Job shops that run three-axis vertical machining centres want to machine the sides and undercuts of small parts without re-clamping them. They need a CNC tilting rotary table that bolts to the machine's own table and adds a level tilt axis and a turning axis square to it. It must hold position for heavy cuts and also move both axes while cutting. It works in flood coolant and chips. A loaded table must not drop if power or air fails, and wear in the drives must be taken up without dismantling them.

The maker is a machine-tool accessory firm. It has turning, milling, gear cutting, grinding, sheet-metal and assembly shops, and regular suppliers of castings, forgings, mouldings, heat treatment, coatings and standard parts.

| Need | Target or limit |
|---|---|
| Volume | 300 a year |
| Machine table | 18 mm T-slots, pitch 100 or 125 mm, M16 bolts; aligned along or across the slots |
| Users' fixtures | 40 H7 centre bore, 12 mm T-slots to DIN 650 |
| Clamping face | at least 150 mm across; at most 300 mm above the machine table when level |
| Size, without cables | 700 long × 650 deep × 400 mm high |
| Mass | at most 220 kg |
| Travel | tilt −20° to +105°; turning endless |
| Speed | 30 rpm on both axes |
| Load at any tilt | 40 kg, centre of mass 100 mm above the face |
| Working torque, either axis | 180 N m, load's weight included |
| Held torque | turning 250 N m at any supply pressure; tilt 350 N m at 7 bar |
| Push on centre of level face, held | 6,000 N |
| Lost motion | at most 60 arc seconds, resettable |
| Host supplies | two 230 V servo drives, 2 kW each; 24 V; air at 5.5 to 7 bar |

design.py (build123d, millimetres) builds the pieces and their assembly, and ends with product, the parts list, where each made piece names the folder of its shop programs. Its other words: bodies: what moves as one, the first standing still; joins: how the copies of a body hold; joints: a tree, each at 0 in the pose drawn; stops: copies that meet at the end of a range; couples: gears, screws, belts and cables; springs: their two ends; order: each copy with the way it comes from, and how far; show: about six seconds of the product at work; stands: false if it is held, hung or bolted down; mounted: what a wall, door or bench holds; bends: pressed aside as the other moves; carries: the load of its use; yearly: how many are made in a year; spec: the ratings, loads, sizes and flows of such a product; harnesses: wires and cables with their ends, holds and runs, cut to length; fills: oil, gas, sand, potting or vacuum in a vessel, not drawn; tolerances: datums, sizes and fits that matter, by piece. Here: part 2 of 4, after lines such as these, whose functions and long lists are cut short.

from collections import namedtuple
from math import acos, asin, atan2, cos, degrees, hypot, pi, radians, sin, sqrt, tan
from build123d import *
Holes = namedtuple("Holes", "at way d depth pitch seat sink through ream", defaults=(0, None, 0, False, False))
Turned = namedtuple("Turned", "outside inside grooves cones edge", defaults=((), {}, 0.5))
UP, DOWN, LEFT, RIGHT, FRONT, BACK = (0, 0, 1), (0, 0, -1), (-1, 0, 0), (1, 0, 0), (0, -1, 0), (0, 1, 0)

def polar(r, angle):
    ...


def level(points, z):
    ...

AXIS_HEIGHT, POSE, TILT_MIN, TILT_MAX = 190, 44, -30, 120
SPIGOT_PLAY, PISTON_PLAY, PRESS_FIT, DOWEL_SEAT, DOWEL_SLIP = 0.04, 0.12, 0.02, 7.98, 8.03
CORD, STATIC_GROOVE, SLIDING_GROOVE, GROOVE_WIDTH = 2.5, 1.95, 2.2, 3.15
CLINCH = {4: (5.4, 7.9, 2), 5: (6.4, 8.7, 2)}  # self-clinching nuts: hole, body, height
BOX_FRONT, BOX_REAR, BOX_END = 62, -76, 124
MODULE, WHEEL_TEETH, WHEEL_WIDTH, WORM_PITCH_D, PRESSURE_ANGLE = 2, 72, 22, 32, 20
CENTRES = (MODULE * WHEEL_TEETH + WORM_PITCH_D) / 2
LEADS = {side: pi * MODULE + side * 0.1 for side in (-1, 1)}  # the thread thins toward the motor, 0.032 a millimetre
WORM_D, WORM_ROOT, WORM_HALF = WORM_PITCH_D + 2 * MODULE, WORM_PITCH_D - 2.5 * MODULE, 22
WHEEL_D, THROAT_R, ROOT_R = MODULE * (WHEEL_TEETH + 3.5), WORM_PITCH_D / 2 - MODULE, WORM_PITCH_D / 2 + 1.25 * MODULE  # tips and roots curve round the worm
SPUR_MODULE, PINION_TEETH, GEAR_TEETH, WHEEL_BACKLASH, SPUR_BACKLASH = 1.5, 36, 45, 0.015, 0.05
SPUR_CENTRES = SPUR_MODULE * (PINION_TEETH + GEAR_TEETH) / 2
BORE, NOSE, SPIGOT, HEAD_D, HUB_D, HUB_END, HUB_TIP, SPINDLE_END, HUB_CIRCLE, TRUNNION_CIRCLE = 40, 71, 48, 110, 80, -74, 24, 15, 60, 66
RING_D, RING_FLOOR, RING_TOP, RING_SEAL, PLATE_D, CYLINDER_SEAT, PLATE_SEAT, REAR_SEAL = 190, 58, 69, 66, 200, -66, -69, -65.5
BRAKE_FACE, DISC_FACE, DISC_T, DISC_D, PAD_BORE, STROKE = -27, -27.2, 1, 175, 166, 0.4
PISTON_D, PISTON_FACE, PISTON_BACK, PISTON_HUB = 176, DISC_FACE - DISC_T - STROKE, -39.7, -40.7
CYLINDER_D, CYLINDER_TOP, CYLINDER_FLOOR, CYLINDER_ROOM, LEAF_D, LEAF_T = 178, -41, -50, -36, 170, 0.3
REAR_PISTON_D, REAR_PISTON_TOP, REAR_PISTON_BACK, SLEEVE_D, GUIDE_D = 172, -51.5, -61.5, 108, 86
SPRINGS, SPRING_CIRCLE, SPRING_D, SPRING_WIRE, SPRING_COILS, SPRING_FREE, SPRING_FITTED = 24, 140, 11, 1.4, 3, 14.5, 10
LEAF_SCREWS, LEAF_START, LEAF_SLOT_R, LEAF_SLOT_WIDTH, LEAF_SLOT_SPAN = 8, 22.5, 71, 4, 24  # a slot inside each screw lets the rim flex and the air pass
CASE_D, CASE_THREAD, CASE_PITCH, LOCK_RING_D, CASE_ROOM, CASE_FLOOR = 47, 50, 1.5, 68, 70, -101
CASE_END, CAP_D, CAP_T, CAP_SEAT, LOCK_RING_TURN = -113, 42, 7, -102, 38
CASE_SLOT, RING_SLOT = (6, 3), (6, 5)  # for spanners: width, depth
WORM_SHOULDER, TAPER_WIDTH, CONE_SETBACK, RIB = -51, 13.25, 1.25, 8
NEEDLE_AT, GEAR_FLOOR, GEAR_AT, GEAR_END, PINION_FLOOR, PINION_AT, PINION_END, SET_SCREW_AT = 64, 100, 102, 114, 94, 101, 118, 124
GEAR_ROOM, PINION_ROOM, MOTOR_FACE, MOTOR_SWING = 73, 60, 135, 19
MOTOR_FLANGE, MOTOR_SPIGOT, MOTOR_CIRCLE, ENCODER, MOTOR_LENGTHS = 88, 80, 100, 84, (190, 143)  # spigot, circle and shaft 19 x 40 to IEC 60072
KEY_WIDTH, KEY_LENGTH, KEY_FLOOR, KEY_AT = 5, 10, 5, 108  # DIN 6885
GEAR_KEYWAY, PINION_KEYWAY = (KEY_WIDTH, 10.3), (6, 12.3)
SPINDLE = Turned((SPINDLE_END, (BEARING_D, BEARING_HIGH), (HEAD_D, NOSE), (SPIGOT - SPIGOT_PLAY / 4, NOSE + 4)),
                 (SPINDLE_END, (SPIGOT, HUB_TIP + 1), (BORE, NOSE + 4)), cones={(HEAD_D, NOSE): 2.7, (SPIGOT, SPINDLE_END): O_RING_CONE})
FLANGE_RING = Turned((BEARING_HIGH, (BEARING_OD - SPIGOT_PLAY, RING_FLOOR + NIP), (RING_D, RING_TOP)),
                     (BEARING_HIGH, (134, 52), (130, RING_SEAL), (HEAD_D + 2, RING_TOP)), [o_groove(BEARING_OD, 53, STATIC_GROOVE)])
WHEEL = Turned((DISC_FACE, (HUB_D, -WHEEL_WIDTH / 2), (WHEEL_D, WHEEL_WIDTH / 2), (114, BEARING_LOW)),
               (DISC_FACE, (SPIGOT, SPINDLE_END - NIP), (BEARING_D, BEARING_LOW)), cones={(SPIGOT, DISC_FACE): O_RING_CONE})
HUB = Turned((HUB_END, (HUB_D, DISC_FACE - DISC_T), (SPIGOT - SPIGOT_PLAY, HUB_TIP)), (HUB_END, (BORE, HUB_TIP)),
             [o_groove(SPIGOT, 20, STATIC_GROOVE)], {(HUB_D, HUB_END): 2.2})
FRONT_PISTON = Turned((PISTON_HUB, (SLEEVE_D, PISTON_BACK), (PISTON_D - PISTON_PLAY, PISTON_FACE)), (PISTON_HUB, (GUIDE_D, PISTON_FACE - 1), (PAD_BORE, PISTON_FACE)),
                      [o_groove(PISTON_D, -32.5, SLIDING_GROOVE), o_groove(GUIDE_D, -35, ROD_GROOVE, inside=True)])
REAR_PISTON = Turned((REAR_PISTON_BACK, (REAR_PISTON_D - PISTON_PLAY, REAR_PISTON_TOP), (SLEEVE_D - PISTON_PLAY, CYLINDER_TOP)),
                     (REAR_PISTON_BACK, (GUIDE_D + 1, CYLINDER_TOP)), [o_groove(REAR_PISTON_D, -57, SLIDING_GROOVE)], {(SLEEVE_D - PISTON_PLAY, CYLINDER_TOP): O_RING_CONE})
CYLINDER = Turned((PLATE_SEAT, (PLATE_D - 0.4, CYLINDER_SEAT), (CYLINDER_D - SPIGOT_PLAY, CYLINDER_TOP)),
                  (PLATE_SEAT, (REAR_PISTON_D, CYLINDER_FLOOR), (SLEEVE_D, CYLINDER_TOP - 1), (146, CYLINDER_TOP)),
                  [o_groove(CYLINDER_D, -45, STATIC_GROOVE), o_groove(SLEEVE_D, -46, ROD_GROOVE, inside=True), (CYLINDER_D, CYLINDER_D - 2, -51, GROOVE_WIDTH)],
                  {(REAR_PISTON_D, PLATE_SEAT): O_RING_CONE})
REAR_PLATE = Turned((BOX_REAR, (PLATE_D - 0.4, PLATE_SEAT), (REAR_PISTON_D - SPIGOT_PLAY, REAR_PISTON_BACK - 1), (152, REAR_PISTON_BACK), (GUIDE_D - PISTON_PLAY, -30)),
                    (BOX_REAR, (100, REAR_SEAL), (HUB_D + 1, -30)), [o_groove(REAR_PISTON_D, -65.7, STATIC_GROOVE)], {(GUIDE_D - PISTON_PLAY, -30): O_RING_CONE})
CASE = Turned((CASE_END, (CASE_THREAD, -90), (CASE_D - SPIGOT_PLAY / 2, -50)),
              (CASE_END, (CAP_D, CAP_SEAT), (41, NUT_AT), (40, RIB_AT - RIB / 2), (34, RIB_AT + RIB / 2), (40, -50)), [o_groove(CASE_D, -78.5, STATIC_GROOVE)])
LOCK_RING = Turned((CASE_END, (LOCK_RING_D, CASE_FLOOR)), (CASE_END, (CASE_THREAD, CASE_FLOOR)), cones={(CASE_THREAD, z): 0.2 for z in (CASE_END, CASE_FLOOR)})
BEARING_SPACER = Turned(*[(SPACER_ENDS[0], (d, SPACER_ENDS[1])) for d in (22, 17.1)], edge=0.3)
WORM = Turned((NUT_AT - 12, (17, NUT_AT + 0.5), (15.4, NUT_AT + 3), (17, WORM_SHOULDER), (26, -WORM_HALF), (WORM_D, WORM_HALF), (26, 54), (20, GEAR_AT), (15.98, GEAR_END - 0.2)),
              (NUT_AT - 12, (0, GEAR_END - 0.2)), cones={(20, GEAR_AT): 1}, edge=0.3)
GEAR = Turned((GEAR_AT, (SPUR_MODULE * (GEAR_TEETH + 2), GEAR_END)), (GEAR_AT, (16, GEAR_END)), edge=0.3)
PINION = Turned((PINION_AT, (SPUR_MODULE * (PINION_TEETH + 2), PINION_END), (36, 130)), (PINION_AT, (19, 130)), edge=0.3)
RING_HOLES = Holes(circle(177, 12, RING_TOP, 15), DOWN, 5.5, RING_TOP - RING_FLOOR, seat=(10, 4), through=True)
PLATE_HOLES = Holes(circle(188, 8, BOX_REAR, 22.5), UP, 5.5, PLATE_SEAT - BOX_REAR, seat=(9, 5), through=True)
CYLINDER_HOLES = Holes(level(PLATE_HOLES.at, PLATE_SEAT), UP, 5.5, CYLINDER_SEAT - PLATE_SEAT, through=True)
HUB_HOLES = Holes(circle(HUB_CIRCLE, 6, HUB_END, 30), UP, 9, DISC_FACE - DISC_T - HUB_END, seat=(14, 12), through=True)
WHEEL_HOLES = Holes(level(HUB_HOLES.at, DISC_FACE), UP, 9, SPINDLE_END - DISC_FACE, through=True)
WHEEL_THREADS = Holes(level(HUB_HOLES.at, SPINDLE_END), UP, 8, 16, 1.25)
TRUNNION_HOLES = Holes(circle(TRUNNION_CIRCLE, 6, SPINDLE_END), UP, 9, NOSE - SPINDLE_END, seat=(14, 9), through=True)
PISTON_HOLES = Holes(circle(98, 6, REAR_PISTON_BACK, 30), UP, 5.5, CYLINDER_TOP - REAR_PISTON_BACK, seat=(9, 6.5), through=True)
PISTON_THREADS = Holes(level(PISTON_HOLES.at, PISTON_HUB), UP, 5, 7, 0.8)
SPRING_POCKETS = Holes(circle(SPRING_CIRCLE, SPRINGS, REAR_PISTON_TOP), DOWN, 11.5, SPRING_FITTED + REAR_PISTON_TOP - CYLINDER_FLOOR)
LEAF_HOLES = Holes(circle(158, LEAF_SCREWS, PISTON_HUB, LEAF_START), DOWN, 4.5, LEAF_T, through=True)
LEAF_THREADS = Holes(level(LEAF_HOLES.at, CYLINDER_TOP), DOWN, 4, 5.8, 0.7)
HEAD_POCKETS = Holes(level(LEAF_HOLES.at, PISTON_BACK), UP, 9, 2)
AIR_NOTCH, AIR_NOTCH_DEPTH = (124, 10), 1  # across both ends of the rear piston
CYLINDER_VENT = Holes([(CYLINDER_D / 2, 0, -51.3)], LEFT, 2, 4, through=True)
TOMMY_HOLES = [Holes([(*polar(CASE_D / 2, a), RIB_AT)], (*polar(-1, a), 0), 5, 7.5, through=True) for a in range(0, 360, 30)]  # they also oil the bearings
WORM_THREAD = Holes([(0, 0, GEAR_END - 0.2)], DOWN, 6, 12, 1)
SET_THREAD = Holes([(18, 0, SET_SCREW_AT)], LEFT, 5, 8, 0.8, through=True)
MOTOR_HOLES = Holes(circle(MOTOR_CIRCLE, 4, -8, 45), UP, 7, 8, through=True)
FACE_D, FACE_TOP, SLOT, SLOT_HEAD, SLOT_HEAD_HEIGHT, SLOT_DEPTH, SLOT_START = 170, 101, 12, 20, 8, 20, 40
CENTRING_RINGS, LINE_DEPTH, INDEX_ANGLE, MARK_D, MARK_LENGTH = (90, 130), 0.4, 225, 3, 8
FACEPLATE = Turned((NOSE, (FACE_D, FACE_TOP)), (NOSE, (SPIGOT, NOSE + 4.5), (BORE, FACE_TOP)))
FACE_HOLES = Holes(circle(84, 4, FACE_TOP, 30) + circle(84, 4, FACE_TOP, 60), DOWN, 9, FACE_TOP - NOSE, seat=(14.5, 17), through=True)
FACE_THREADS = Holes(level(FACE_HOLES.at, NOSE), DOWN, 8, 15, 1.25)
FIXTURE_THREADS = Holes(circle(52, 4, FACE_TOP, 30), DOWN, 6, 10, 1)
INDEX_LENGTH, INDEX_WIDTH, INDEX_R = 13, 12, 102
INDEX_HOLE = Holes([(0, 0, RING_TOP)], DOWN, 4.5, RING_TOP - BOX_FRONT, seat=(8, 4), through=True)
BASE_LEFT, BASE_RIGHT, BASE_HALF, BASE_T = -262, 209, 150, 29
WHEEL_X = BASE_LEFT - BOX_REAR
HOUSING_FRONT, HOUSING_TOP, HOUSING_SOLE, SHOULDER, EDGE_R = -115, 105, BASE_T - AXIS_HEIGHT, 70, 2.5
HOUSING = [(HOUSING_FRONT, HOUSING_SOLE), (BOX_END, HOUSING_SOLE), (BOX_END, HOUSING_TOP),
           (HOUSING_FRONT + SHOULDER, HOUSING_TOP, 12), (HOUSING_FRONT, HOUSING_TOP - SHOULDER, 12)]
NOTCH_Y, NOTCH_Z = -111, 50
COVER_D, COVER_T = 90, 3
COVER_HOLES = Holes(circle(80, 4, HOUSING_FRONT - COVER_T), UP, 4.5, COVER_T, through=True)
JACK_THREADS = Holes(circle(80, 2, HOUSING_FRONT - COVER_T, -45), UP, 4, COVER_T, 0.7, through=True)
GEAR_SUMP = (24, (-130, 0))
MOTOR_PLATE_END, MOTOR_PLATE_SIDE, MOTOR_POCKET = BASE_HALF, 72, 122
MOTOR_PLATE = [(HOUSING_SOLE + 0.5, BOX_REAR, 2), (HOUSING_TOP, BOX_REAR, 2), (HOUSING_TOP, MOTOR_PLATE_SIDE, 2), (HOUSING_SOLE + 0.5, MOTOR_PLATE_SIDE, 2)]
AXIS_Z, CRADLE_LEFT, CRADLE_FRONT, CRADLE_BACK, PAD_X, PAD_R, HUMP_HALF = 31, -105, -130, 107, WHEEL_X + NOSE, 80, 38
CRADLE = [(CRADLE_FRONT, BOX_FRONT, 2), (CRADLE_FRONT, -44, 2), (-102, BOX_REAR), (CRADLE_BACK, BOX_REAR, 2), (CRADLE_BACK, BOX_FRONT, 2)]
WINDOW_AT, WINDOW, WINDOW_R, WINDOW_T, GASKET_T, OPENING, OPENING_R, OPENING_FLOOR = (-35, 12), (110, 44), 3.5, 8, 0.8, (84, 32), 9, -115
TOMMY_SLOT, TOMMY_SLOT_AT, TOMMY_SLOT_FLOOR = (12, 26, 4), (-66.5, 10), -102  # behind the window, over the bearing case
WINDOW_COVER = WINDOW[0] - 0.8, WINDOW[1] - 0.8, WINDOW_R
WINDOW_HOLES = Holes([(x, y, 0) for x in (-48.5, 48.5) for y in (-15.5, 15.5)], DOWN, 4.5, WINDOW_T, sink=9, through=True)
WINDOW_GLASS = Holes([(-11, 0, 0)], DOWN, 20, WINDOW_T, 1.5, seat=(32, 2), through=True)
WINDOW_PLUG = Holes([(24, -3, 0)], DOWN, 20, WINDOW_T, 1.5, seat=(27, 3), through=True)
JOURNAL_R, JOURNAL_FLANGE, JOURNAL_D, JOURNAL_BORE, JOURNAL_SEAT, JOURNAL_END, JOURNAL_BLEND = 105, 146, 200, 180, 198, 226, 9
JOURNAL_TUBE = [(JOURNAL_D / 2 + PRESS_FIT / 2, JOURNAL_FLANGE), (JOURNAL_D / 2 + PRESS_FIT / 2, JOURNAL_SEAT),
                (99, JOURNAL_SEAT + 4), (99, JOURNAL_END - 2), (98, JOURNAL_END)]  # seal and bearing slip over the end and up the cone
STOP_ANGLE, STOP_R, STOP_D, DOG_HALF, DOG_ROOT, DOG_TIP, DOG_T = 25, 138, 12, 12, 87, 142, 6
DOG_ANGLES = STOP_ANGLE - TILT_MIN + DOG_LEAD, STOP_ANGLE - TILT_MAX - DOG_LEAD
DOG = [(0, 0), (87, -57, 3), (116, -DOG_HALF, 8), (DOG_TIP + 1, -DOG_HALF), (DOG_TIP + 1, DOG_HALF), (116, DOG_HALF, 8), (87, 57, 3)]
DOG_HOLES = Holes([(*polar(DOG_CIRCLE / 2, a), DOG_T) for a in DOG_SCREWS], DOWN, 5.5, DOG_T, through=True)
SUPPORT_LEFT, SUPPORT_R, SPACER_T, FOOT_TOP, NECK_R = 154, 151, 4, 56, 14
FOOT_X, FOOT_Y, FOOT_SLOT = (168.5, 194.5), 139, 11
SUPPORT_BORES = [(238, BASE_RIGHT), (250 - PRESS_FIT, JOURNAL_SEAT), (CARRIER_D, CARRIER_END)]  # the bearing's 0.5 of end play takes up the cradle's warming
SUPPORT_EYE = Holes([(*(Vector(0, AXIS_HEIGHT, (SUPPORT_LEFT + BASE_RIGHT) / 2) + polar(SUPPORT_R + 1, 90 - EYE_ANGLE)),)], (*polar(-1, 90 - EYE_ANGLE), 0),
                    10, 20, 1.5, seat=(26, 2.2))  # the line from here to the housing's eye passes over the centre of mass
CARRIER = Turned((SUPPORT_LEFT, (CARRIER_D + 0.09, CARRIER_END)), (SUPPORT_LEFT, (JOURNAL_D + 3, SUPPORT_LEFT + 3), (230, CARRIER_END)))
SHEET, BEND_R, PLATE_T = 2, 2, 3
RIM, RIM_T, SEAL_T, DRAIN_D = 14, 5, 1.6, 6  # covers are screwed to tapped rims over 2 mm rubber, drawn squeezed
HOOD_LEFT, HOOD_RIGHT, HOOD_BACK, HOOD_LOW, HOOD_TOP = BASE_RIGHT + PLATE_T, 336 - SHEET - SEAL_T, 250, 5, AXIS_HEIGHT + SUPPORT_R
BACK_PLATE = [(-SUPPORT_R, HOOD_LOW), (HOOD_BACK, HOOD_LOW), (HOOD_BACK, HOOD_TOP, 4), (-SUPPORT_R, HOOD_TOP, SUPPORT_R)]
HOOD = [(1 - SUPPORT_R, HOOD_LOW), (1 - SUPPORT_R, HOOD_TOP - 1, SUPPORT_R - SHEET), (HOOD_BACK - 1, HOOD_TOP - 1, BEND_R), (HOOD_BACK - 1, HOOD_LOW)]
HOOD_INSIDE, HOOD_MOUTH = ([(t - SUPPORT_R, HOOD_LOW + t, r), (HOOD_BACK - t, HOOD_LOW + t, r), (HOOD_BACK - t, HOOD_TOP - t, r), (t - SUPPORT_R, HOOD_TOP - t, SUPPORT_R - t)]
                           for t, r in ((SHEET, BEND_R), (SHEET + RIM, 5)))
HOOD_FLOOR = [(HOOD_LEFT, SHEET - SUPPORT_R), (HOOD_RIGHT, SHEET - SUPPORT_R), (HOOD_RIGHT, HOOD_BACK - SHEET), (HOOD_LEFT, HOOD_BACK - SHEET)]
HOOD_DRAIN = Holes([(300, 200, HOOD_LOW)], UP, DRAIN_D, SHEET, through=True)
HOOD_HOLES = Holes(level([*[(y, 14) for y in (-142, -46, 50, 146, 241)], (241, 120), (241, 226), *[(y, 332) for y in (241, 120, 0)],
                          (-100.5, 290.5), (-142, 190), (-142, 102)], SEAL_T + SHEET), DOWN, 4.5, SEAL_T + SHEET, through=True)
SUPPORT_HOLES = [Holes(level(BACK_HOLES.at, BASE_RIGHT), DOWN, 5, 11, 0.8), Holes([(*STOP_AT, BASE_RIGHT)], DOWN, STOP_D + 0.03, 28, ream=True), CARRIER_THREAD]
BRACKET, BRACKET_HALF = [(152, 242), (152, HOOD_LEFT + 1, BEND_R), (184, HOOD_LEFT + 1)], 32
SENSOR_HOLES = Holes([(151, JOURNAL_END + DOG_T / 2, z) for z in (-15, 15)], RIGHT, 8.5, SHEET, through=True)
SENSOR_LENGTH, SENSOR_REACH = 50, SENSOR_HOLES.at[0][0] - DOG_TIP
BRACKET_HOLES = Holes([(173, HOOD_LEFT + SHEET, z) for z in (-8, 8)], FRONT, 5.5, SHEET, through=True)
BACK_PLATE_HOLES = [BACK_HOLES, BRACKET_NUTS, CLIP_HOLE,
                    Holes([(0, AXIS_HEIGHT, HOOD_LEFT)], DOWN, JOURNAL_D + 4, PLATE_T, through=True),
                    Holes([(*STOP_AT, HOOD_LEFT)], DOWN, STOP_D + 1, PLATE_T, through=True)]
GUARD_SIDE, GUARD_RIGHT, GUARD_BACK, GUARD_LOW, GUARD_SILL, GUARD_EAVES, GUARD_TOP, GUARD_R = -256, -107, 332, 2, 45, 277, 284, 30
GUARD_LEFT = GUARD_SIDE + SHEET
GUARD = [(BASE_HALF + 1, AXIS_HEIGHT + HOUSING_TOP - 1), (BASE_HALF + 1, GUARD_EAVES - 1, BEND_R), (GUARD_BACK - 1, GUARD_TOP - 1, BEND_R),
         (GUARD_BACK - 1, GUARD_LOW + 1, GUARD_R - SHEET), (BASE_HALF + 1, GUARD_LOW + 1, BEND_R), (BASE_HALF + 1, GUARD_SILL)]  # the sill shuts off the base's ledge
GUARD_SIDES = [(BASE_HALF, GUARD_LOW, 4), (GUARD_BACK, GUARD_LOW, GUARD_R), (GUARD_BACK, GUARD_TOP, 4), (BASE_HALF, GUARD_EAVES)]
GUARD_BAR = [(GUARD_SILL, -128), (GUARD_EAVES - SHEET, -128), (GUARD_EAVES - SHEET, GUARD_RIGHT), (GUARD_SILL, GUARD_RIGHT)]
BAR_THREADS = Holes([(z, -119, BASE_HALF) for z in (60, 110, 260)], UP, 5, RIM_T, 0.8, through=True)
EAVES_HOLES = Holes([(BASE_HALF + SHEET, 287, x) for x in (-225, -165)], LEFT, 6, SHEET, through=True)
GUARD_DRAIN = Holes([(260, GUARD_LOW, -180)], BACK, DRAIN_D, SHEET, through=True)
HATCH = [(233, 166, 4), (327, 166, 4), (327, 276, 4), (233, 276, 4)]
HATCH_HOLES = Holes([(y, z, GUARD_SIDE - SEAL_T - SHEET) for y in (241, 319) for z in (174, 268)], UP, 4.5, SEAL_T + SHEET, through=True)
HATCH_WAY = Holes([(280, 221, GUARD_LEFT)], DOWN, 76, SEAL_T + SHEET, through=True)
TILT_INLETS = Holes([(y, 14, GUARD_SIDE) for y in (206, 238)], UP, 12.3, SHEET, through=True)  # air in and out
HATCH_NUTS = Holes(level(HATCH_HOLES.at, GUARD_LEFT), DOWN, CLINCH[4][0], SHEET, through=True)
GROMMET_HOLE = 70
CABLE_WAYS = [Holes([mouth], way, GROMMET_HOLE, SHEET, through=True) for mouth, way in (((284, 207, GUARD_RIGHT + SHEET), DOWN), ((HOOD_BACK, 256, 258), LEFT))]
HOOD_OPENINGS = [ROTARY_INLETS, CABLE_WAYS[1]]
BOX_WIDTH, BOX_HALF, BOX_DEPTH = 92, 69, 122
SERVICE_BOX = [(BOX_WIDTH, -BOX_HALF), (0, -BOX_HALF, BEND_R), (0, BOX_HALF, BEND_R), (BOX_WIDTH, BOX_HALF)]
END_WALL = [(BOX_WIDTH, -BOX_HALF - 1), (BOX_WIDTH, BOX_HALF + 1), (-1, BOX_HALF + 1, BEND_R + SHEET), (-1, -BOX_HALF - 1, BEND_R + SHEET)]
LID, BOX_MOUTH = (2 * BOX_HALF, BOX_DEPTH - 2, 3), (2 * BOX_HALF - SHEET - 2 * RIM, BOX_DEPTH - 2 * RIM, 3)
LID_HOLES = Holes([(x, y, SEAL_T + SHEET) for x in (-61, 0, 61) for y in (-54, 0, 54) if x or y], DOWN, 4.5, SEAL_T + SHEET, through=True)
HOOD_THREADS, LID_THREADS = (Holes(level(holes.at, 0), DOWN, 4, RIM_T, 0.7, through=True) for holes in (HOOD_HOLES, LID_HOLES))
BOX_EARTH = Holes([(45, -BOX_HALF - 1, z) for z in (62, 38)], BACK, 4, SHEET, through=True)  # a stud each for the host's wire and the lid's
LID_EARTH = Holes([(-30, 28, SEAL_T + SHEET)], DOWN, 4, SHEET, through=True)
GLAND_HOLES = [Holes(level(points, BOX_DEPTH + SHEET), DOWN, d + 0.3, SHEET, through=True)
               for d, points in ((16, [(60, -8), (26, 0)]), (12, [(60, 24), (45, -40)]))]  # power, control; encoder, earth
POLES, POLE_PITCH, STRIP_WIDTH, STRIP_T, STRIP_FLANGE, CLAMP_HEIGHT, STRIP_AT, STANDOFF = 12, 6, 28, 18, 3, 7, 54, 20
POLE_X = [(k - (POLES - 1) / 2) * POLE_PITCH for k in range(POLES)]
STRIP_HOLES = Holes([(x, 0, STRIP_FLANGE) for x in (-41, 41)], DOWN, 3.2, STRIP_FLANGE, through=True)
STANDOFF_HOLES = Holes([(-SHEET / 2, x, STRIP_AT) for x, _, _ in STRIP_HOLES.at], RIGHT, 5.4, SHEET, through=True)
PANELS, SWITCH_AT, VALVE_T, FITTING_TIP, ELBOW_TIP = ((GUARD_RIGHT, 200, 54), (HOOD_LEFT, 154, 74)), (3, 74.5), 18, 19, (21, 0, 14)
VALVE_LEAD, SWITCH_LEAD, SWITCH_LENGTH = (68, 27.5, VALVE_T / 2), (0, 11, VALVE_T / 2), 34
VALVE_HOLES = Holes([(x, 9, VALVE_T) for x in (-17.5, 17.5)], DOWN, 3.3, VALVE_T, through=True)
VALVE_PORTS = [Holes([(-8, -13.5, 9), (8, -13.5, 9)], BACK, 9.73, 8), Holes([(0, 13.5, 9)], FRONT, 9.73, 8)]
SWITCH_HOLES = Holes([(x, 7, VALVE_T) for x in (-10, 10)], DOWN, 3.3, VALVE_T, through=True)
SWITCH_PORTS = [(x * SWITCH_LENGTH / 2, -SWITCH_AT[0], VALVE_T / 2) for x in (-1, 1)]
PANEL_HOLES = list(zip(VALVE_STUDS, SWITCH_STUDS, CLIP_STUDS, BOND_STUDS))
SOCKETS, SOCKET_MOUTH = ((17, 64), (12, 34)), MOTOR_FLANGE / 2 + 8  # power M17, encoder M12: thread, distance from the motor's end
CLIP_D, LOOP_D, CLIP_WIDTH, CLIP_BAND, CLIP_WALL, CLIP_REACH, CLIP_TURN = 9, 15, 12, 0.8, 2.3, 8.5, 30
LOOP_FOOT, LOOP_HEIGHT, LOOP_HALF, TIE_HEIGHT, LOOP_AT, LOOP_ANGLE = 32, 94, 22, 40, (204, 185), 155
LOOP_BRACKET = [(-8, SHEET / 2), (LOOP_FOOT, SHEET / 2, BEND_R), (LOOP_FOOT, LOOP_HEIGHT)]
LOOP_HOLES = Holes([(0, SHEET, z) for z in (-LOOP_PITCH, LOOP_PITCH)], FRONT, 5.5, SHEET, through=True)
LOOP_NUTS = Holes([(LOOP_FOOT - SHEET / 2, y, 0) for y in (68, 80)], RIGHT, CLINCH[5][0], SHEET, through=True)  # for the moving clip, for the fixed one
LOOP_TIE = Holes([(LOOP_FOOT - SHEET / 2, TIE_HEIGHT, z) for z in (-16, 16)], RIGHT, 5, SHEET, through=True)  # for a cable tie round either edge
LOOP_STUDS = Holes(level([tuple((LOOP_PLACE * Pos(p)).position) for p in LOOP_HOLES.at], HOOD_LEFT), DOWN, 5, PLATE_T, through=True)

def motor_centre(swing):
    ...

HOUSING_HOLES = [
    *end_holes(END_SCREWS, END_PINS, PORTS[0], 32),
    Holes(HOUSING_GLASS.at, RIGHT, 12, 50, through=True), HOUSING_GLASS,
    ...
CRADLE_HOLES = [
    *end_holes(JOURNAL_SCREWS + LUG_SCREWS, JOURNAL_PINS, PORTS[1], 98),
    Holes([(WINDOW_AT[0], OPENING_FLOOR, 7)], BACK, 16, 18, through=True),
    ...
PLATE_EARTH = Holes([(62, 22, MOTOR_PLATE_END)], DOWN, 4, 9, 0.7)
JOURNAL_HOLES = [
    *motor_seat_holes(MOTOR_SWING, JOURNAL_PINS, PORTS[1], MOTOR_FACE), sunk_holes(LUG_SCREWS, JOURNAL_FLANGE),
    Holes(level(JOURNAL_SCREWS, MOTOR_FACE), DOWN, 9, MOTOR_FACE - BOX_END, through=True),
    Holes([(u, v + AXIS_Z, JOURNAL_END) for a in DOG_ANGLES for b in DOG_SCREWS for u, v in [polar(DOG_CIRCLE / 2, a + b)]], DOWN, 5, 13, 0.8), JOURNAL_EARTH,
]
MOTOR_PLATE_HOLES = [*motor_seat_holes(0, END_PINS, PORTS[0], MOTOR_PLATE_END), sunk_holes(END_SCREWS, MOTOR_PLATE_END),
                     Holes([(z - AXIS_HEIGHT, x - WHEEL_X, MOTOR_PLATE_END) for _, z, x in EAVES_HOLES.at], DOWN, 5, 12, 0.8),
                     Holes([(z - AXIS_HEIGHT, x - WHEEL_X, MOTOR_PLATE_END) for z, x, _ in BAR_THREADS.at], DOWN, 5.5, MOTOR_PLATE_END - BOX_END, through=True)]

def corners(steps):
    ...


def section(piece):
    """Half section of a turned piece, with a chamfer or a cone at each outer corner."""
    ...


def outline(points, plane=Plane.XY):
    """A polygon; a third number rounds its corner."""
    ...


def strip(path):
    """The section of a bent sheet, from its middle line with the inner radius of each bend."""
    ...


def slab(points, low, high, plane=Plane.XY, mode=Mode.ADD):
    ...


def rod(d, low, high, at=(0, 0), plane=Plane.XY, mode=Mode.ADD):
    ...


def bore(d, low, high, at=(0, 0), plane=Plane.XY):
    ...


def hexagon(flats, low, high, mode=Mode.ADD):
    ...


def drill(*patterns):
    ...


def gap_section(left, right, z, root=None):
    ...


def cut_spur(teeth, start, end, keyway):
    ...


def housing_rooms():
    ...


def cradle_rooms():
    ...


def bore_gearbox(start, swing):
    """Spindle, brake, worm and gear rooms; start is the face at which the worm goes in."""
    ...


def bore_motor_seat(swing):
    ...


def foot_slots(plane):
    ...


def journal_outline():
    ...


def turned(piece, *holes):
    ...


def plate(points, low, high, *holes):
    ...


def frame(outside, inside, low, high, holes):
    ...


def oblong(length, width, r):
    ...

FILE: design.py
def make_tilt_housing():
    with BuildPart() as housing:
        slab(HOUSING, BOX_REAR, BOX_FRONT)
        rims = housing.faces().filter_by(Axis.Z).edges()
        fillet([e for e in rims if e.center().X < BOX_END - 1 and e.center().Y > HOUSING_SOLE + 1], EDGE_R)
        slab([(HOUSING_SOLE, NOTCH_Z), (NOTCH_Y, NOTCH_Z), (NOTCH_Y, BOX_FRONT), (HOUSING_SOLE, BOX_FRONT)], HOUSING_FRONT, BOX_END, Plane.YZ, Mode.SUBTRACT)
        add(housing_rooms(), mode=Mode.SUBTRACT)
        bore_gearbox(HOUSING_FRONT, 0)
        bore(GEAR_SUMP[0], GEAR_FLOOR, BOX_END, GEAR_SUMP[1], Plane.YZ)
        drill(*HOUSING_HOLES)
    return housing.part


def make_motor_plate():
    with BuildPart() as part:
        slab(MOTOR_PLATE, BOX_END, MOTOR_PLATE_END)
        bore_motor_seat(0)
        bore(MOTOR_POCKET, MOTOR_FACE, MOTOR_PLATE_END, motor_centre(0))
        drill(*MOTOR_PLATE_HOLES, PLATE_EARTH)
    return part.part


def pad_outline():  # for the tilt spindle
    with BuildSketch() as pad:
        with Locations((0, AXIS_Z)):
            Circle(PAD_R)
        add(outline(CRADLE), mode=Mode.INTERSECT)
        with Locations((-CENTRES, 0)):
            Circle(CASE_ROOM / 2 + 3, mode=Mode.SUBTRACT)
    return pad.sketch


def hump_outline():  # over the upper trunnion screws
    with BuildSketch() as hump:
        with BuildLine():
            ThreePointArc((HUMP_HALF, BOX_FRONT), (0, RING_TOP), (-HUMP_HALF, BOX_FRONT))
            Line((-HUMP_HALF, BOX_FRONT), (HUMP_HALF, BOX_FRONT))
        make_face()
    return hump.sketch


def make_cradle():
    front = Plane((WINDOW_AT[0], CRADLE_FRONT, WINDOW_AT[1]), RIGHT, FRONT)
    with BuildPart() as cradle:
        slab(CRADLE, CRADLE_LEFT, BOX_END, Plane.YZ)
        extrude(Plane.YZ.offset(PAD_X) * pad_outline(), CRADLE_LEFT - PAD_X, RIGHT)
        extrude(Plane.YZ.offset(PAD_X) * hump_outline(), -PAD_X, RIGHT)
        bore(RING_D + 1, BOX_FRONT, NOSE)
        bore(SPIGOT, PAD_X, PAD_X + 5, (0, AXIS_Z), Plane.YZ)
        slab(oblong(*WINDOW, WINDOW_R), -WINDOW_T - GASKET_T, 0, front, Mode.SUBTRACT)
        slab(oblong(*OPENING, OPENING_R), CRADLE_FRONT - OPENING_FLOOR, 0, front, Mode.SUBTRACT)
        slab(oblong(*TOMMY_SLOT), 0, TOMMY_SLOT_FLOOR - OPENING_FLOOR, Plane((TOMMY_SLOT_AT[0], TOMMY_SLOT_FLOOR, TOMMY_SLOT_AT[1]), RIGHT, FRONT), Mode.SUBTRACT)
        add(cradle_rooms(), mode=Mode.SUBTRACT)
        bore_gearbox(PAD_X, MOTOR_SWING)
        drill(*CRADLE_HOLES)
    return cradle.part


def make_journal():
    with BuildPart() as journal:
        extrude(Pos(0, 0, BOX_END) * journal_outline(), JOURNAL_FLANGE - BOX_END, UP)
        add(Pos(0, AXIS_Z) * ring((0, JOURNAL_FLANGE), *JOURNAL_TUBE, (0, JOURNAL_END)))
        bore(JOURNAL_BORE, MOTOR_FACE, JOURNAL_END, (0, AXIS_Z))
        bore_motor_seat(MOTOR_SWING)
        drill(*JOURNAL_HOLES)
    return journal.part


def support_outline():
    with BuildSketch() as arch:
        with Locations((0, AXIS_HEIGHT)):
            Circle(SUPPORT_R)
        with Locations((0, FOOT_TOP)):
            Rectangle(2 * BASE_HALF, FOOT_TOP - BASE_T - SPACER_T, align=(Align.CENTER, Align.MAX))
        fillet([v for v in arch.vertices() if abs(v.Y - FOOT_TOP) < 0.01 and abs(v.X) < FOOT_Y], NECK_R)
    return arch.sketch


def make_ring_support():
    with BuildPart() as support:
        extrude(Pos(0, 0, SUPPORT_LEFT) * support_outline(), BASE_RIGHT - SUPPORT_LEFT, UP)
        for d, floor in SUPPORT_BORES:
            bore(d, SUPPORT_LEFT, floor, (0, AXIS_HEIGHT))
        extrude(foot_slots(Plane.ZX), FOOT_TOP, BACK, mode=Mode.SUBTRACT)
        drill(*SUPPORT_HOLES, SUPPORT_EYE)
    return support.part


def make_support_spacer():  # ground at assembly to bring the ring in line with the tilt spindle
    with BuildPart() as spacer:
        slab([(SUPPORT_LEFT, -BASE_HALF), (BASE_RIGHT, -BASE_HALF), (BASE_RIGHT, BASE_HALF), (SUPPORT_LEFT, BASE_HALF)], 0, SPACER_T)
        extrude(foot_slots(Plane.XY), SPACER_T, mode=Mode.SUBTRACT)
    return spacer.part


def make_seal_carrier():
    return turned(CARRIER)


def make_faceplate():
    with BuildPart() as table:
        revolve(section(FACEPLATE))
        for d in CENTRING_RINGS:
            revolve(outline([(d / 2 - LINE_DEPTH, FACE_TOP), (d / 2, FACE_TOP - LINE_DEPTH), (d / 2 + LINE_DEPTH, FACE_TOP)], Plane.XZ), mode=Mode.SUBTRACT)
        for width, height in ((SLOT, SLOT_DEPTH), (SLOT_HEAD, SLOT_HEAD_HEIGHT)):
            with BuildSketch(Plane.XY.offset(FACE_TOP - SLOT_DEPTH)):
                with PolarLocations(FACE_D / 2, 4):
                    SlotCenterToCenter(FACE_D - 2 * SLOT_START, width)
            extrude(amount=height, mode=Mode.SUBTRACT)
        bore(MARK_D, NOSE, NOSE + MARK_LENGTH, polar((FACE_D + MARK_D) / 2 - LINE_DEPTH, INDEX_ANGLE))  # zero mark
        drill(FACE_HOLES, FIXTURE_THREADS)
    return table.part


def make_index_block():
    with BuildPart() as block:
        slab(oblong(INDEX_LENGTH, INDEX_WIDTH, 1), BOX_FRONT, RING_TOP)
        slab([(-LINE_DEPTH, RING_TOP), (0, RING_TOP - LINE_DEPTH), (LINE_DEPTH, RING_TOP)], -INDEX_LENGTH / 2, 0, Plane.YZ, Mode.SUBTRACT)
        drill(INDEX_HOLE)
    return block.part


def make_worm_cover():
    with BuildPart() as cover:
        rod(COVER_D, HOUSING_FRONT - COVER_T, HOUSING_FRONT)
        drill(COVER_HOLES, JACK_THREADS)
    return cover.part


def make_window_cover():
    return plate(oblong(*WINDOW_COVER), -WINDOW_T, 0, WINDOW_HOLES, WINDOW_GLASS, WINDOW_PLUG)


def make_window_gasket():  # 1 mm sheet, drawn squeezed
    return frame(oblong(*WINDOW_COVER), oblong(*OPENING, OPENING_R), -GASKET_T, 0, WINDOW_HOLES._replace(sink=0))


# Spindles and drives
def make_rotary_spindle():
    return turned(SPINDLE, WHEEL_THREADS, FACE_THREADS)


def make_tilt_spindle():
    return turned(SPINDLE, WHEEL_THREADS, TRUNNION_HOLES)


def make_flange_ring():
    return turned(FLANGE_RING, RING_HOLES)


def flank_place(r, side):
    return side * (pi * MODULE / 4 + (r - WORM_PITCH_D / 2) * tan(radians(PRESSURE_ANGLE)))


def wheel_flank(radius, z, side):
    """The point at this radius up to which one flank of the worm sweeps a gap; in each plane z the worm runs like a rack."""
    rise, angles = LEADS[side] / 2 / pi, []
    for turn in (k / 2 - 90 for k in range(-40, 41)):
        x, y = polar(radius, turn)
        flank = flank_place(hypot(CENTRES + y, z), side) + rise * atan2(z, CENTRES + y) - side * WHEEL_BACKLASH / 2 + LEADS[side] * (side < 0)
        angles.append(turn + degrees((flank - x) / rise / WHEEL_TEETH))
    return polar(radius, max(angles) if side < 0 else min(angles))


def wheel_gap(z):
    root, rim = CENTRES - sqrt(ROOT_R ** 2 - z ** 2), WHEEL_D / 2 + 0.5
    return gap_section(*[[wheel_flank(root + (rim - root) * k / 3, z, side) for k in range(4)] for side in (-1, 1)], z)


def make_worm_wheel():  # throated: its flanks are the envelope of the worm's, and touch them along lines; milled, not plunge-hobbed
    with BuildPart() as wheel:
        revolve(section(WHEEL))
        Torus(CENTRES, THROAT_R, mode=Mode.SUBTRACT)
        drill(WHEEL_HOLES)
        gap = loft([wheel_gap((WHEEL_WIDTH + 1) * k / 6) for k in range(-3, 4)], mode=Mode.PRIVATE)
        with PolarLocations(0, WHEEL_TEETH):
            add(gap, mode=Mode.SUBTRACT)
    return wheel.part


def worm_groove(turn):
    """One turn of the groove, each flank at its own lead."""
    root, tip = WORM_ROOT / 2, WORM_D / 2 + 0.5
    rails = [Edge.make_helix(LEADS[side], LEADS[side], r, (0, 0, turn * LEADS[side] + flank_place(r, side)))
             for r, side in ((root, -1), (tip, -1), (tip, 1), (root, 1))]
    walls = [Face.make_surface_from_curves(a, b) for a, b in zip(rails, rails[1:] + rails)]
    ends = [Face(Wire.make_polygon([rail @ t for rail in rails])) for t in (0, 1)]
    return Solid(Shell(walls + ends)).fix()


def make_worm():  # flanks are finish-turned, nitrided and polished, not carburised and thread-ground
    turns = int(WORM_HALF / pi / MODULE) + 1
    with BuildPart() as worm:
        revolve(section(WORM).rotate(Axis.Z, 90))
        with BuildSketch(Plane.YZ.offset(KEY_FLOOR)):
            with Locations((0, KEY_AT)):
                SlotOverall(KEY_LENGTH, KEY_WIDTH, rotation=90)
        extrude(amount=KEY_WIDTH, mode=Mode.SUBTRACT)
        drill(WORM_THREAD)
        for turn in range(-turns, turns):
            add(worm_groove(turn), clean=False, mode=Mode.SUBTRACT)
    return worm.part


def make_bearing_case():
    """Sets the backlash in place: with the lock ring eased, it is turned by its end slots behind the worm cover, or by a tommy bar through the cradle's window.
    From hole to hole takes up 0.004; it can go 1 outward and 4 inward, for 0.13 of wear."""
    with BuildPart() as case:
        revolve(section(CASE))
        with Locations((0, 0, CASE_END)):
            Box(CASE_ROOM, CASE_SLOT[0], 2 * CASE_SLOT[1], mode=Mode.SUBTRACT)
        drill(*TOMMY_HOLES)
    return case.part


def make_lock_ring():  # tightened to 80 N m, it draws the case against its thread with twice the worm's thrust
    with BuildPart() as nut:
        revolve(section(LOCK_RING))
        with BuildSketch(Plane.XY.offset(CASE_END)), PolarLocations(LOCK_RING_D / 2, 2):
            SlotOverall(2 * RING_SLOT[1], RING_SLOT[0])
        extrude(amount=CASE_FLOOR - CASE_END, mode=Mode.SUBTRACT)
    return nut.part


def make_bearing_spacer():  # ground to the bearings' preload, so that their nut is tightened solid
    return turned(BEARING_SPACER)


def make_spur_gear():
    with BuildPart() as gear:
        revolve(section(GEAR))
        cut_spur(GEAR_TEETH, GEAR_AT, GEAR_END, GEAR_KEYWAY)
    return gear.part


def make_pinion():
    with BuildPart() as pinion:
        revolve(section(PINION))
        cut_spur(PINION_TEETH, PINION_AT, PINION_END, PINION_KEYWAY)
        drill(SET_THREAD)
    return pinion.part


# Brakes
def make_clamp_hub():
    return turned(HUB, HUB_HOLES)


def make_brake_disc():  # its rim gives 0.2 and is pinched between the front piston and the casting
    with BuildPart() as disc:
        rod(DISC_D, 0, DISC_T)
        bore(SPIGOT + 0.2, 0, DISC_T)
        drill(WHEEL_HOLES._replace(at=level(HUB_HOLES.at, 0)))
    return disc.part


def make_front_piston():
    return turned(FRONT_PISTON, PISTON_THREADS, HEAD_POCKETS)


def make_spring_disc():  # clamped between the pistons and screwed to the cylinder: it takes their torque without play, and bends with their stroke
    with BuildPart() as leaf:
        rod(LEAF_D, CYLINDER_TOP, PISTON_HUB)
        bore(GUIDE_D + 1, CYLINDER_TOP, PISTON_HUB)
        drill(LEAF_HOLES, LEAF_HOLES._replace(at=PISTON_THREADS.at, d=PISTON_HOLES.d))
        with BuildSketch(Plane.XY.offset(CYLINDER_TOP)):
            with BuildLine(mode=Mode.PRIVATE):
                middle = CenterArc((0, 0), LEAF_SLOT_R, -LEAF_SLOT_SPAN / 2, LEAF_SLOT_SPAN)
            with PolarLocations(0, LEAF_SCREWS, LEAF_START):
                SlotArc(middle, LEAF_SLOT_WIDTH)
        extrude(amount=LEAF_T, mode=Mode.SUBTRACT)
    return leaf.part


def make_rear_piston():
    with BuildPart() as piston:
        revolve(section(REAR_PISTON))
        with BuildSketch(Plane.XY.offset(CYLINDER_TOP), Plane.XY.offset(REAR_PISTON_BACK)):
            SlotOverall(*AIR_NOTCH)
        extrude(amount=AIR_NOTCH_DEPTH, both=True, mode=Mode.SUBTRACT)
        drill(PISTON_HOLES, SPRING_POCKETS)
    return piston.part


def make_brake_cylinder():
    return turned(CYLINDER, CYLINDER_VENT, CYLINDER_HOLES, LEAF_THREADS)


def make_rear_plate():
    return turned(REAR_PLATE, PLATE_HOLES)


def make_return_spring():
    return make_washer(SPRING_D - 2 * SPRING_WIRE, SPRING_D, SPRING_FITTED)


# Guards and stops
def make_back_plate():
    return plate(BACK_PLATE, BASE_RIGHT, HOOD_LEFT, *BACK_PLATE_HOLES, *PANEL_HOLES[1], LOOP_STUDS)


def make_hood():
    return plate(strip(HOOD), HOOD_LEFT, HOOD_RIGHT, *HOOD_OPENINGS)


def make_hood_floor():
    return plate(HOOD_FLOOR, HOOD_LOW, HOOD_LOW + SHEET, HOOD_DRAIN)


def make_hood_rim():
    return frame(HOOD_INSIDE, HOOD_MOUTH, -RIM_T, 0, HOOD_THREADS)


def make_hood_gasket():
    return frame(BACK_PLATE, HOOD_MOUTH, 0, SEAL_T, HOOD_HOLES)


def make_hood_end():
    return plate(BACK_PLATE, SEAL_T, SEAL_T + SHEET, HOOD_HOLES)


def make_tilt_guard():
    return plate(strip(GUARD), GUARD_LEFT, GUARD_RIGHT, EAVES_HOLES, GUARD_DRAIN)


def make_guard_bar():
    return plate(GUARD_BAR, BASE_HALF, BASE_HALF + RIM_T, BAR_THREADS)


def make_outer_side():
    return plate(GUARD_SIDES, GUARD_SIDE, GUARD_LEFT, TILT_INLETS, HATCH_NUTS, HATCH_WAY)

def make_inner_side():
    return plate(GUARD_SIDES, GUARD_RIGHT, GUARD_RIGHT + SHEET, CABLE_WAYS[0], *PANEL_HOLES[0])


def make_hatch_gasket():
    return plate(HATCH, GUARD_SIDE - SEAL_T, GUARD_SIDE, HATCH_HOLES, HATCH_WAY)


def make_hatch():
    return plate(HATCH, GUARD_SIDE - SEAL_T - SHEET, GUARD_SIDE - SEAL_T, HATCH_HOLES)


def make_service_box():
    return plate(strip(SERVICE_BOX), 0, BOX_DEPTH, BOX_EARTH, STANDOFF_HOLES)


def make_box_end():
    return plate(END_WALL, BOX_DEPTH, BOX_DEPTH + SHEET, *GLAND_HOLES)


def make_box_rim():
    return frame(oblong(2 * BOX_HALF - SHEET, BOX_DEPTH, 0.5), oblong(*BOX_MOUTH), -RIM_T, 0, LID_THREADS)


def make_lid_gasket():
    return frame(oblong(*LID), oblong(*BOX_MOUTH), 0, SEAL_T, LID_HOLES)


def make_box_lid():
    return plate(oblong(*LID), SEAL_T, SEAL_T + SHEET, LID_HOLES, LID_EARTH)


def make_dog():
    with BuildPart() as dog:
        slab(DOG, 0, DOG_T)
        rod(2 * DOG_TIP, 0, DOG_T, mode=Mode.INTERSECT)
        bore(2 * DOG_ROOT, 0, DOG_T)
        drill(DOG_HOLES)
    return dog.part


def make_sensor_bracket():
    return plate(strip(BRACKET), -BRACKET_HALF, BRACKET_HALF, SENSOR_HOLES, BRACKET_HOLES)


def make_loop_bracket():
    return plate(strip(LOOP_BRACKET), -LOOP_HALF, LOOP_HALF, LOOP_HOLES, LOOP_NUTS, LOOP_TIE)


# Bought parts
def ring(*points):
    with BuildPart() as part:
        revolve(outline(points, Plane.XZ))
    return part.part


def socketed(points, flats, depth):
    top = points[-1][1]
    with BuildPart() as part:
        revolve(outline([(0, points[0][1]), *points, (0, top)], Plane.XZ))
        hexagon(flats, top - depth, top, Mode.SUBTRACT)
    return part.part


def make_cap_screw(d, length):
    head, flats = {3: (5.5, 2.5), 4: (7, 3), 5: (8.5, 4), 6: (10, 5), 8: (13, 6), 10: (16, 8), 12: (18, 10)}[d]
    return socketed([*corners((-length, (d, 0), (head, 0.9 * d))), (0.45 * head, d)], flats, 0.55 * d)


def make_button_screw(d, length):
    return socketed([*corners((-length, (d, 0), (1.9 * d, 0.08 * d))), (0.75 * d, 0.4 * d, 0.8 * d), (0.4 * d, 0.55 * d)], {4: 2.5, 5: 3, 6: 4}[d], 0.35 * d)


def make_pan_screw():
    with BuildPart() as screw:
        revolve(outline([(0, -10), (2, -10), (2, 0), (4, 0), (4, 3.1, 1.7), (0, 3.1)], Plane.XZ))
        with Locations((0, 0, 3.1), Location((0, 0, 3.1), 90)):
            Box(4.4, 0.9, 4, mode=Mode.SUBTRACT)
    return screw.part


def make_pin(d, length):
    return turned(Turned((0, (d, length)), (0, (0, length)), edge=0.8))


def make_washer(d, outer, t):
    return ring((d / 2, 0), (outer / 2, 0), (outer / 2, t), (d / 2, t))


def o_ring_bore(groove):
    mouth, root = groove[:2]
    return round(2 * (root if root < mouth else root - 2 * CORD)) / 2


def make_o_ring(groove):
    with BuildPart() as part:
        Torus((o_ring_bore(groove) + CORD) / 2, CORD / 2)
    return Pos(0, 0, groove[2]) * part.part


def make_lip_seal(d, outer, w, dust_lip=False):
    r, h = d / 2, (outer - d) / 2
    case = [(0.93, 0), (1, 0.1), (1, 0.9), (0.93, 1), (0.72, 1), (0.72, 0.28)]
    lip = [(0.3, 0.28), (0.36, 0.88), (0.23, 0.95), (0, 0.72), (0.205, 0.28), *[(0.21, 0.18), (0, 0.07)] * dust_lip, (0.22, 0)]
    return ring(*[(r + a * h, b * w) for a, b in case], *[(r + a * w, b * w) for a, b in lip])


def make_main_bearing():
    return (ring((62.15, 0), (75, 0, 1), (75, 20, 1), (62.15, 20), (62.15, 15.4), (67.55, 10), (62.15, 4.6)),
            ring((50, 0, 1), (61.65, 0), (61.65, 4.6), (62.1, 4.6), (67.5, 10), (62.1, 15.4), (61.65, 15.4), (61.65, 20), (50, 20, 1)))


def make_support_bearing():
    return (ring((116.3, 0), (125, 0, 1), (125, 24, 1), (116.3, 24), (116.3, 18), (122.3, 12, 6.3), (116.3, 6)),
            ring((100, 0, 1), (108.7, 0), (108.7, 6), (116.25, 6), (122.25, 12, 6.3), (116.25, 18), (108.7, 18), (108.7, 24), (100, 24, 1)))


def make_taper_bearing():
    return (ring((15.45, 0), (20, 0, 1), (20, 11), (18, 11)),
            ring((8.5, CONE_SETBACK), (15.7, CONE_SETBACK), (17.96, 11), (14, 11.5), (14, TAPER_WIDTH), (8.5, TAPER_WIDTH, 1)))


def make_needle_bearing():
    return (ring((10.4, 0), (13, 0, 0.8), (13, 16, 0.8), (10.4, 16), (10.4, 15), (12, 15), (12, 1), (10.4, 1)),
            ring((10.01, 1.1), (11.98, 1.1), (11.98, 14.9), (10.01, 14.9)))


def make_lock_nut():
    with BuildPart() as nut:
        revolve(section(Turned((0, (23, 1), (28, 9)), (0, (17, 9)))))
        with PolarLocations(14, 4):
            Box(4, 4, 20, mode=Mode.SUBTRACT)
    return nut.part


def make_nut(d, flats, t):
    with BuildPart() as nut:
        hexagon(flats, 0, t)
        bore(d, 0, t)
    return nut.part


def make_clinch_nut(d):
    hole, body, height = CLINCH[d]
    return ring((d / 2, -0.9), *corners((-0.9, (hole, 0), (body, height))), (d / 2, height))


def make_grommet():
    return ring((30, -SHEET - 2.5, 1), *corners((-SHEET - 2.5, (78, -SHEET), (GROMMET_HOLE, 0), (78, 2.5))), (30, 2.5, 1))


def make_stud(d, length):
    return ring((0, 0), (d / 2, 0), (d / 2, length), (0, length))


def make_standoff():
    r = STANDOFF_HOLES.d / 2
    return ring((0, 0), (r, 0), (r, STANDOFF - 0.5), (r - 0.5, STANDOFF), (1.5, STANDOFF), (1.5, STANDOFF / 2), (0, STANDOFF / 2))


def clip_eye(d):
    return -d / 2 - CLIP_REACH, d / 2 + CLIP_WALL


def make_cable_clip(d):
    eye, half = clip_eye(d), CLIP_WIDTH / 2
    with BuildPart() as clip:
        slab([(eye[0], -half), (half, -half, 5), (half, half, 5), (eye[0], half)], 0, CLIP_BAND)
        rod(d + 2 * CLIP_WALL - 0.2, -half, half, eye, Plane.XZ)
        bore(d, -half, half, eye, Plane.XZ)
        bore(5.3, 0, CLIP_BAND)
    return clip.part


def make_key():
    with BuildPart() as key:
        with BuildSketch():
            SlotOverall(KEY_LENGTH, KEY_WIDTH)
        extrude(amount=KEY_WIDTH)
    return key.part


def make_motor(length):
    with BuildPart() as motor:
        Box(MOTOR_FLANGE, MOTOR_FLANGE, length - 23, align=(Align.CENTER, Align.CENTER, Align.MAX))
        Box(ENCODER, ENCODER, length, align=(Align.CENTER, Align.CENTER, Align.MAX))
        chamfer(motor.edges().filter_by(Axis.Z), 5)
        rod(MOTOR_SPIGOT - SPIGOT_PLAY, 0, 3)
        drill(MOTOR_HOLES, Holes(MOTOR_HOLES.at, DOWN, 13.2, length))
        for d, from_end in SOCKETS:
            with Locations((MOTOR_FLANGE / 2, 0, from_end - length)):
                Box(4, d + 8, d + 8)
            rod(d, MOTOR_FLANGE / 2, SOCKET_MOUTH, (0, from_end - length), Plane.YZ)
            bore(d - 3, SOCKET_MOUTH - 1, SOCKET_MOUTH, (0, from_end - length), Plane.YZ)
        bore(19.2, -90, 3)
    return motor.part


def make_motor_shaft():
    with BuildPart() as shaft:
        rod(19, -84, 40)
        with Locations((8.9, 0, 21)):  # key
            Box(6, 6, 32)
    return shaft.part


def make_sight_glass():
    with BuildPart() as body:
        rod(20, -9, 0)
        rod(28, 0, 2.5)
        hexagon(22, 2.5, 7)
        bore(13, -9, 3)
        bore(15, 3, 7)
    with BuildPart() as window:
        rod(15, 3, 6)
    return body.part, window.part


def make_fitting(thread, length, flats):
    with BuildPart() as fitting:
        rod(thread, -length, 0)
        hexagon(flats, 0, 5)
        rod(11.8, 5, 16.5)
        rod(8, 16.5, 17.6)
        rod(10, 17.6, FITTING_TIP)  # release collar
        bore(4.5, -length, 2)
        bore(6.2, 2, FITTING_TIP)
    return fitting.part


def make_elbow():
    reach, _, height = ELBOW_TIP
    with BuildPart() as elbow:
        rod(9.73, -6, 0)
        hexagon(13, 0, 5)
        rod(12.8, 5, height + 7)
        rod(11.8, 0, reach, (0, height), Plane.YZ)
        bore(4.5, -6, height)
        bore(6.2, -3, reach, (0, height), Plane.YZ)
    return elbow.part


def make_breather():
    with BuildPart() as breather:
        rod(9.73, -6, 0)
        hexagon(13, 0, 5)
        rod(11, 5, 13)
        bore(4, -6, 8)
    return breather.part


def make_gland(d, flats, cap, height, seal):  # drawn tightened
    with BuildPart() as gland:
        revolve(outline([(0, -8), (d / 2, -8), (d / 2, 5.5), (cap / 2, 5.5), (cap / 2, height, d / 4), (0, height)], Plane.XZ))
        hexagon(flats, 0, 3.5)
        bore(seal, -8, height)
    return gland.part


def make_valve():
    with BuildPart() as valve:
        slab([(-27, -13.5), (60, -13.5), (60, 38.5), (35, 38.5), (35, 13.5), (-27, 13.5)], 0, VALVE_T)
        rod(13, 60, VALVE_LEAD[0], VALVE_LEAD[1:], Plane.YZ)  # the plug's gland
        drill(VALVE_HOLES, *VALVE_PORTS)
    return valve.part


def make_pressure_switch():
    return plate(oblong(SWITCH_LENGTH, 22, 2), 0, VALVE_T, SWITCH_HOLES, Holes(SWITCH_PORTS[:1], RIGHT, 6.2, SWITCH_LENGTH, through=True))


def make_terminal_strip():
    with BuildPart() as terminals:
        slab(oblong(POLES * POLE_PITCH + 2, STRIP_WIDTH, 1), 0, STRIP_T)
        slab(oblong(POLES * POLE_PITCH + 18, STRIP_WIDTH, 1), 0, STRIP_FLANGE)
        drill(STRIP_HOLES, Holes([(x, y, STRIP_T) for x in POLE_X for y in (-7, 7)], DOWN, 3.5, 4),
              Holes([(x, -STRIP_WIDTH / 2, CLAMP_HEIGHT) for x in POLE_X], BACK, 3.5, STRIP_WIDTH, through=True))
    return terminals.part


def make_sensor():
    return ring((0, -SENSOR_LENGTH), *corners((-SENSOR_LENGTH, (8, -40), (6.6, -35), (8, 0))), (0, 0))


# Places; each pair is (tilt axis, rotary axis)
SIDE = Plane.YZ.location
TILT = Pos(WHEEL_X, 0, AXIS_HEIGHT) * SIDE
ROTARY = Pos(0, 0, AXIS_HEIGHT) * Rot(POSE, 0, 0) * Pos(0, 0, -AXIS_Z)
UNITS = TILT, ROTARY
SPINDLES = TILT * Rot(0, 0, POSE), ROTARY
WORM_LINES = [unit * SIDE * Pos(-CENTRES, 0) for unit in UNITS]
WORMS = WORM_LINES[0] * Rot(0, 0, -POSE * WHEEL_TEETH), WORM_LINES[1]
MOTORS = [line * Rot(0, 0, swing) * Pos(SPUR_CENTRES, 0, MOTOR_FACE) for line, swing in zip(WORM_LINES, (0, MOTOR_SWING))]
ROTORS = [motor * Rot(0, 0, (180 + swing * GEAR_TEETH) / PINION_TEETH) for motor, swing in zip(MOTORS, (0, MOTOR_SWING))]
FLIP = Rot(180, 0, 0)
WINDOW_PLACE = ROTARY * Pos(WINDOW_AT[0], CRADLE_FRONT, WINDOW_AT[1]) * Rot(90, 0, 0)
INDEX_PLACE = ROTARY * Rot(0, 0, INDEX_ANGLE) * Pos(INDEX_R, 0)
DOGS = [ROTARY * SIDE * Location((0, AXIS_Z, JOURNAL_END), angle) for angle in DOG_ANGLES]
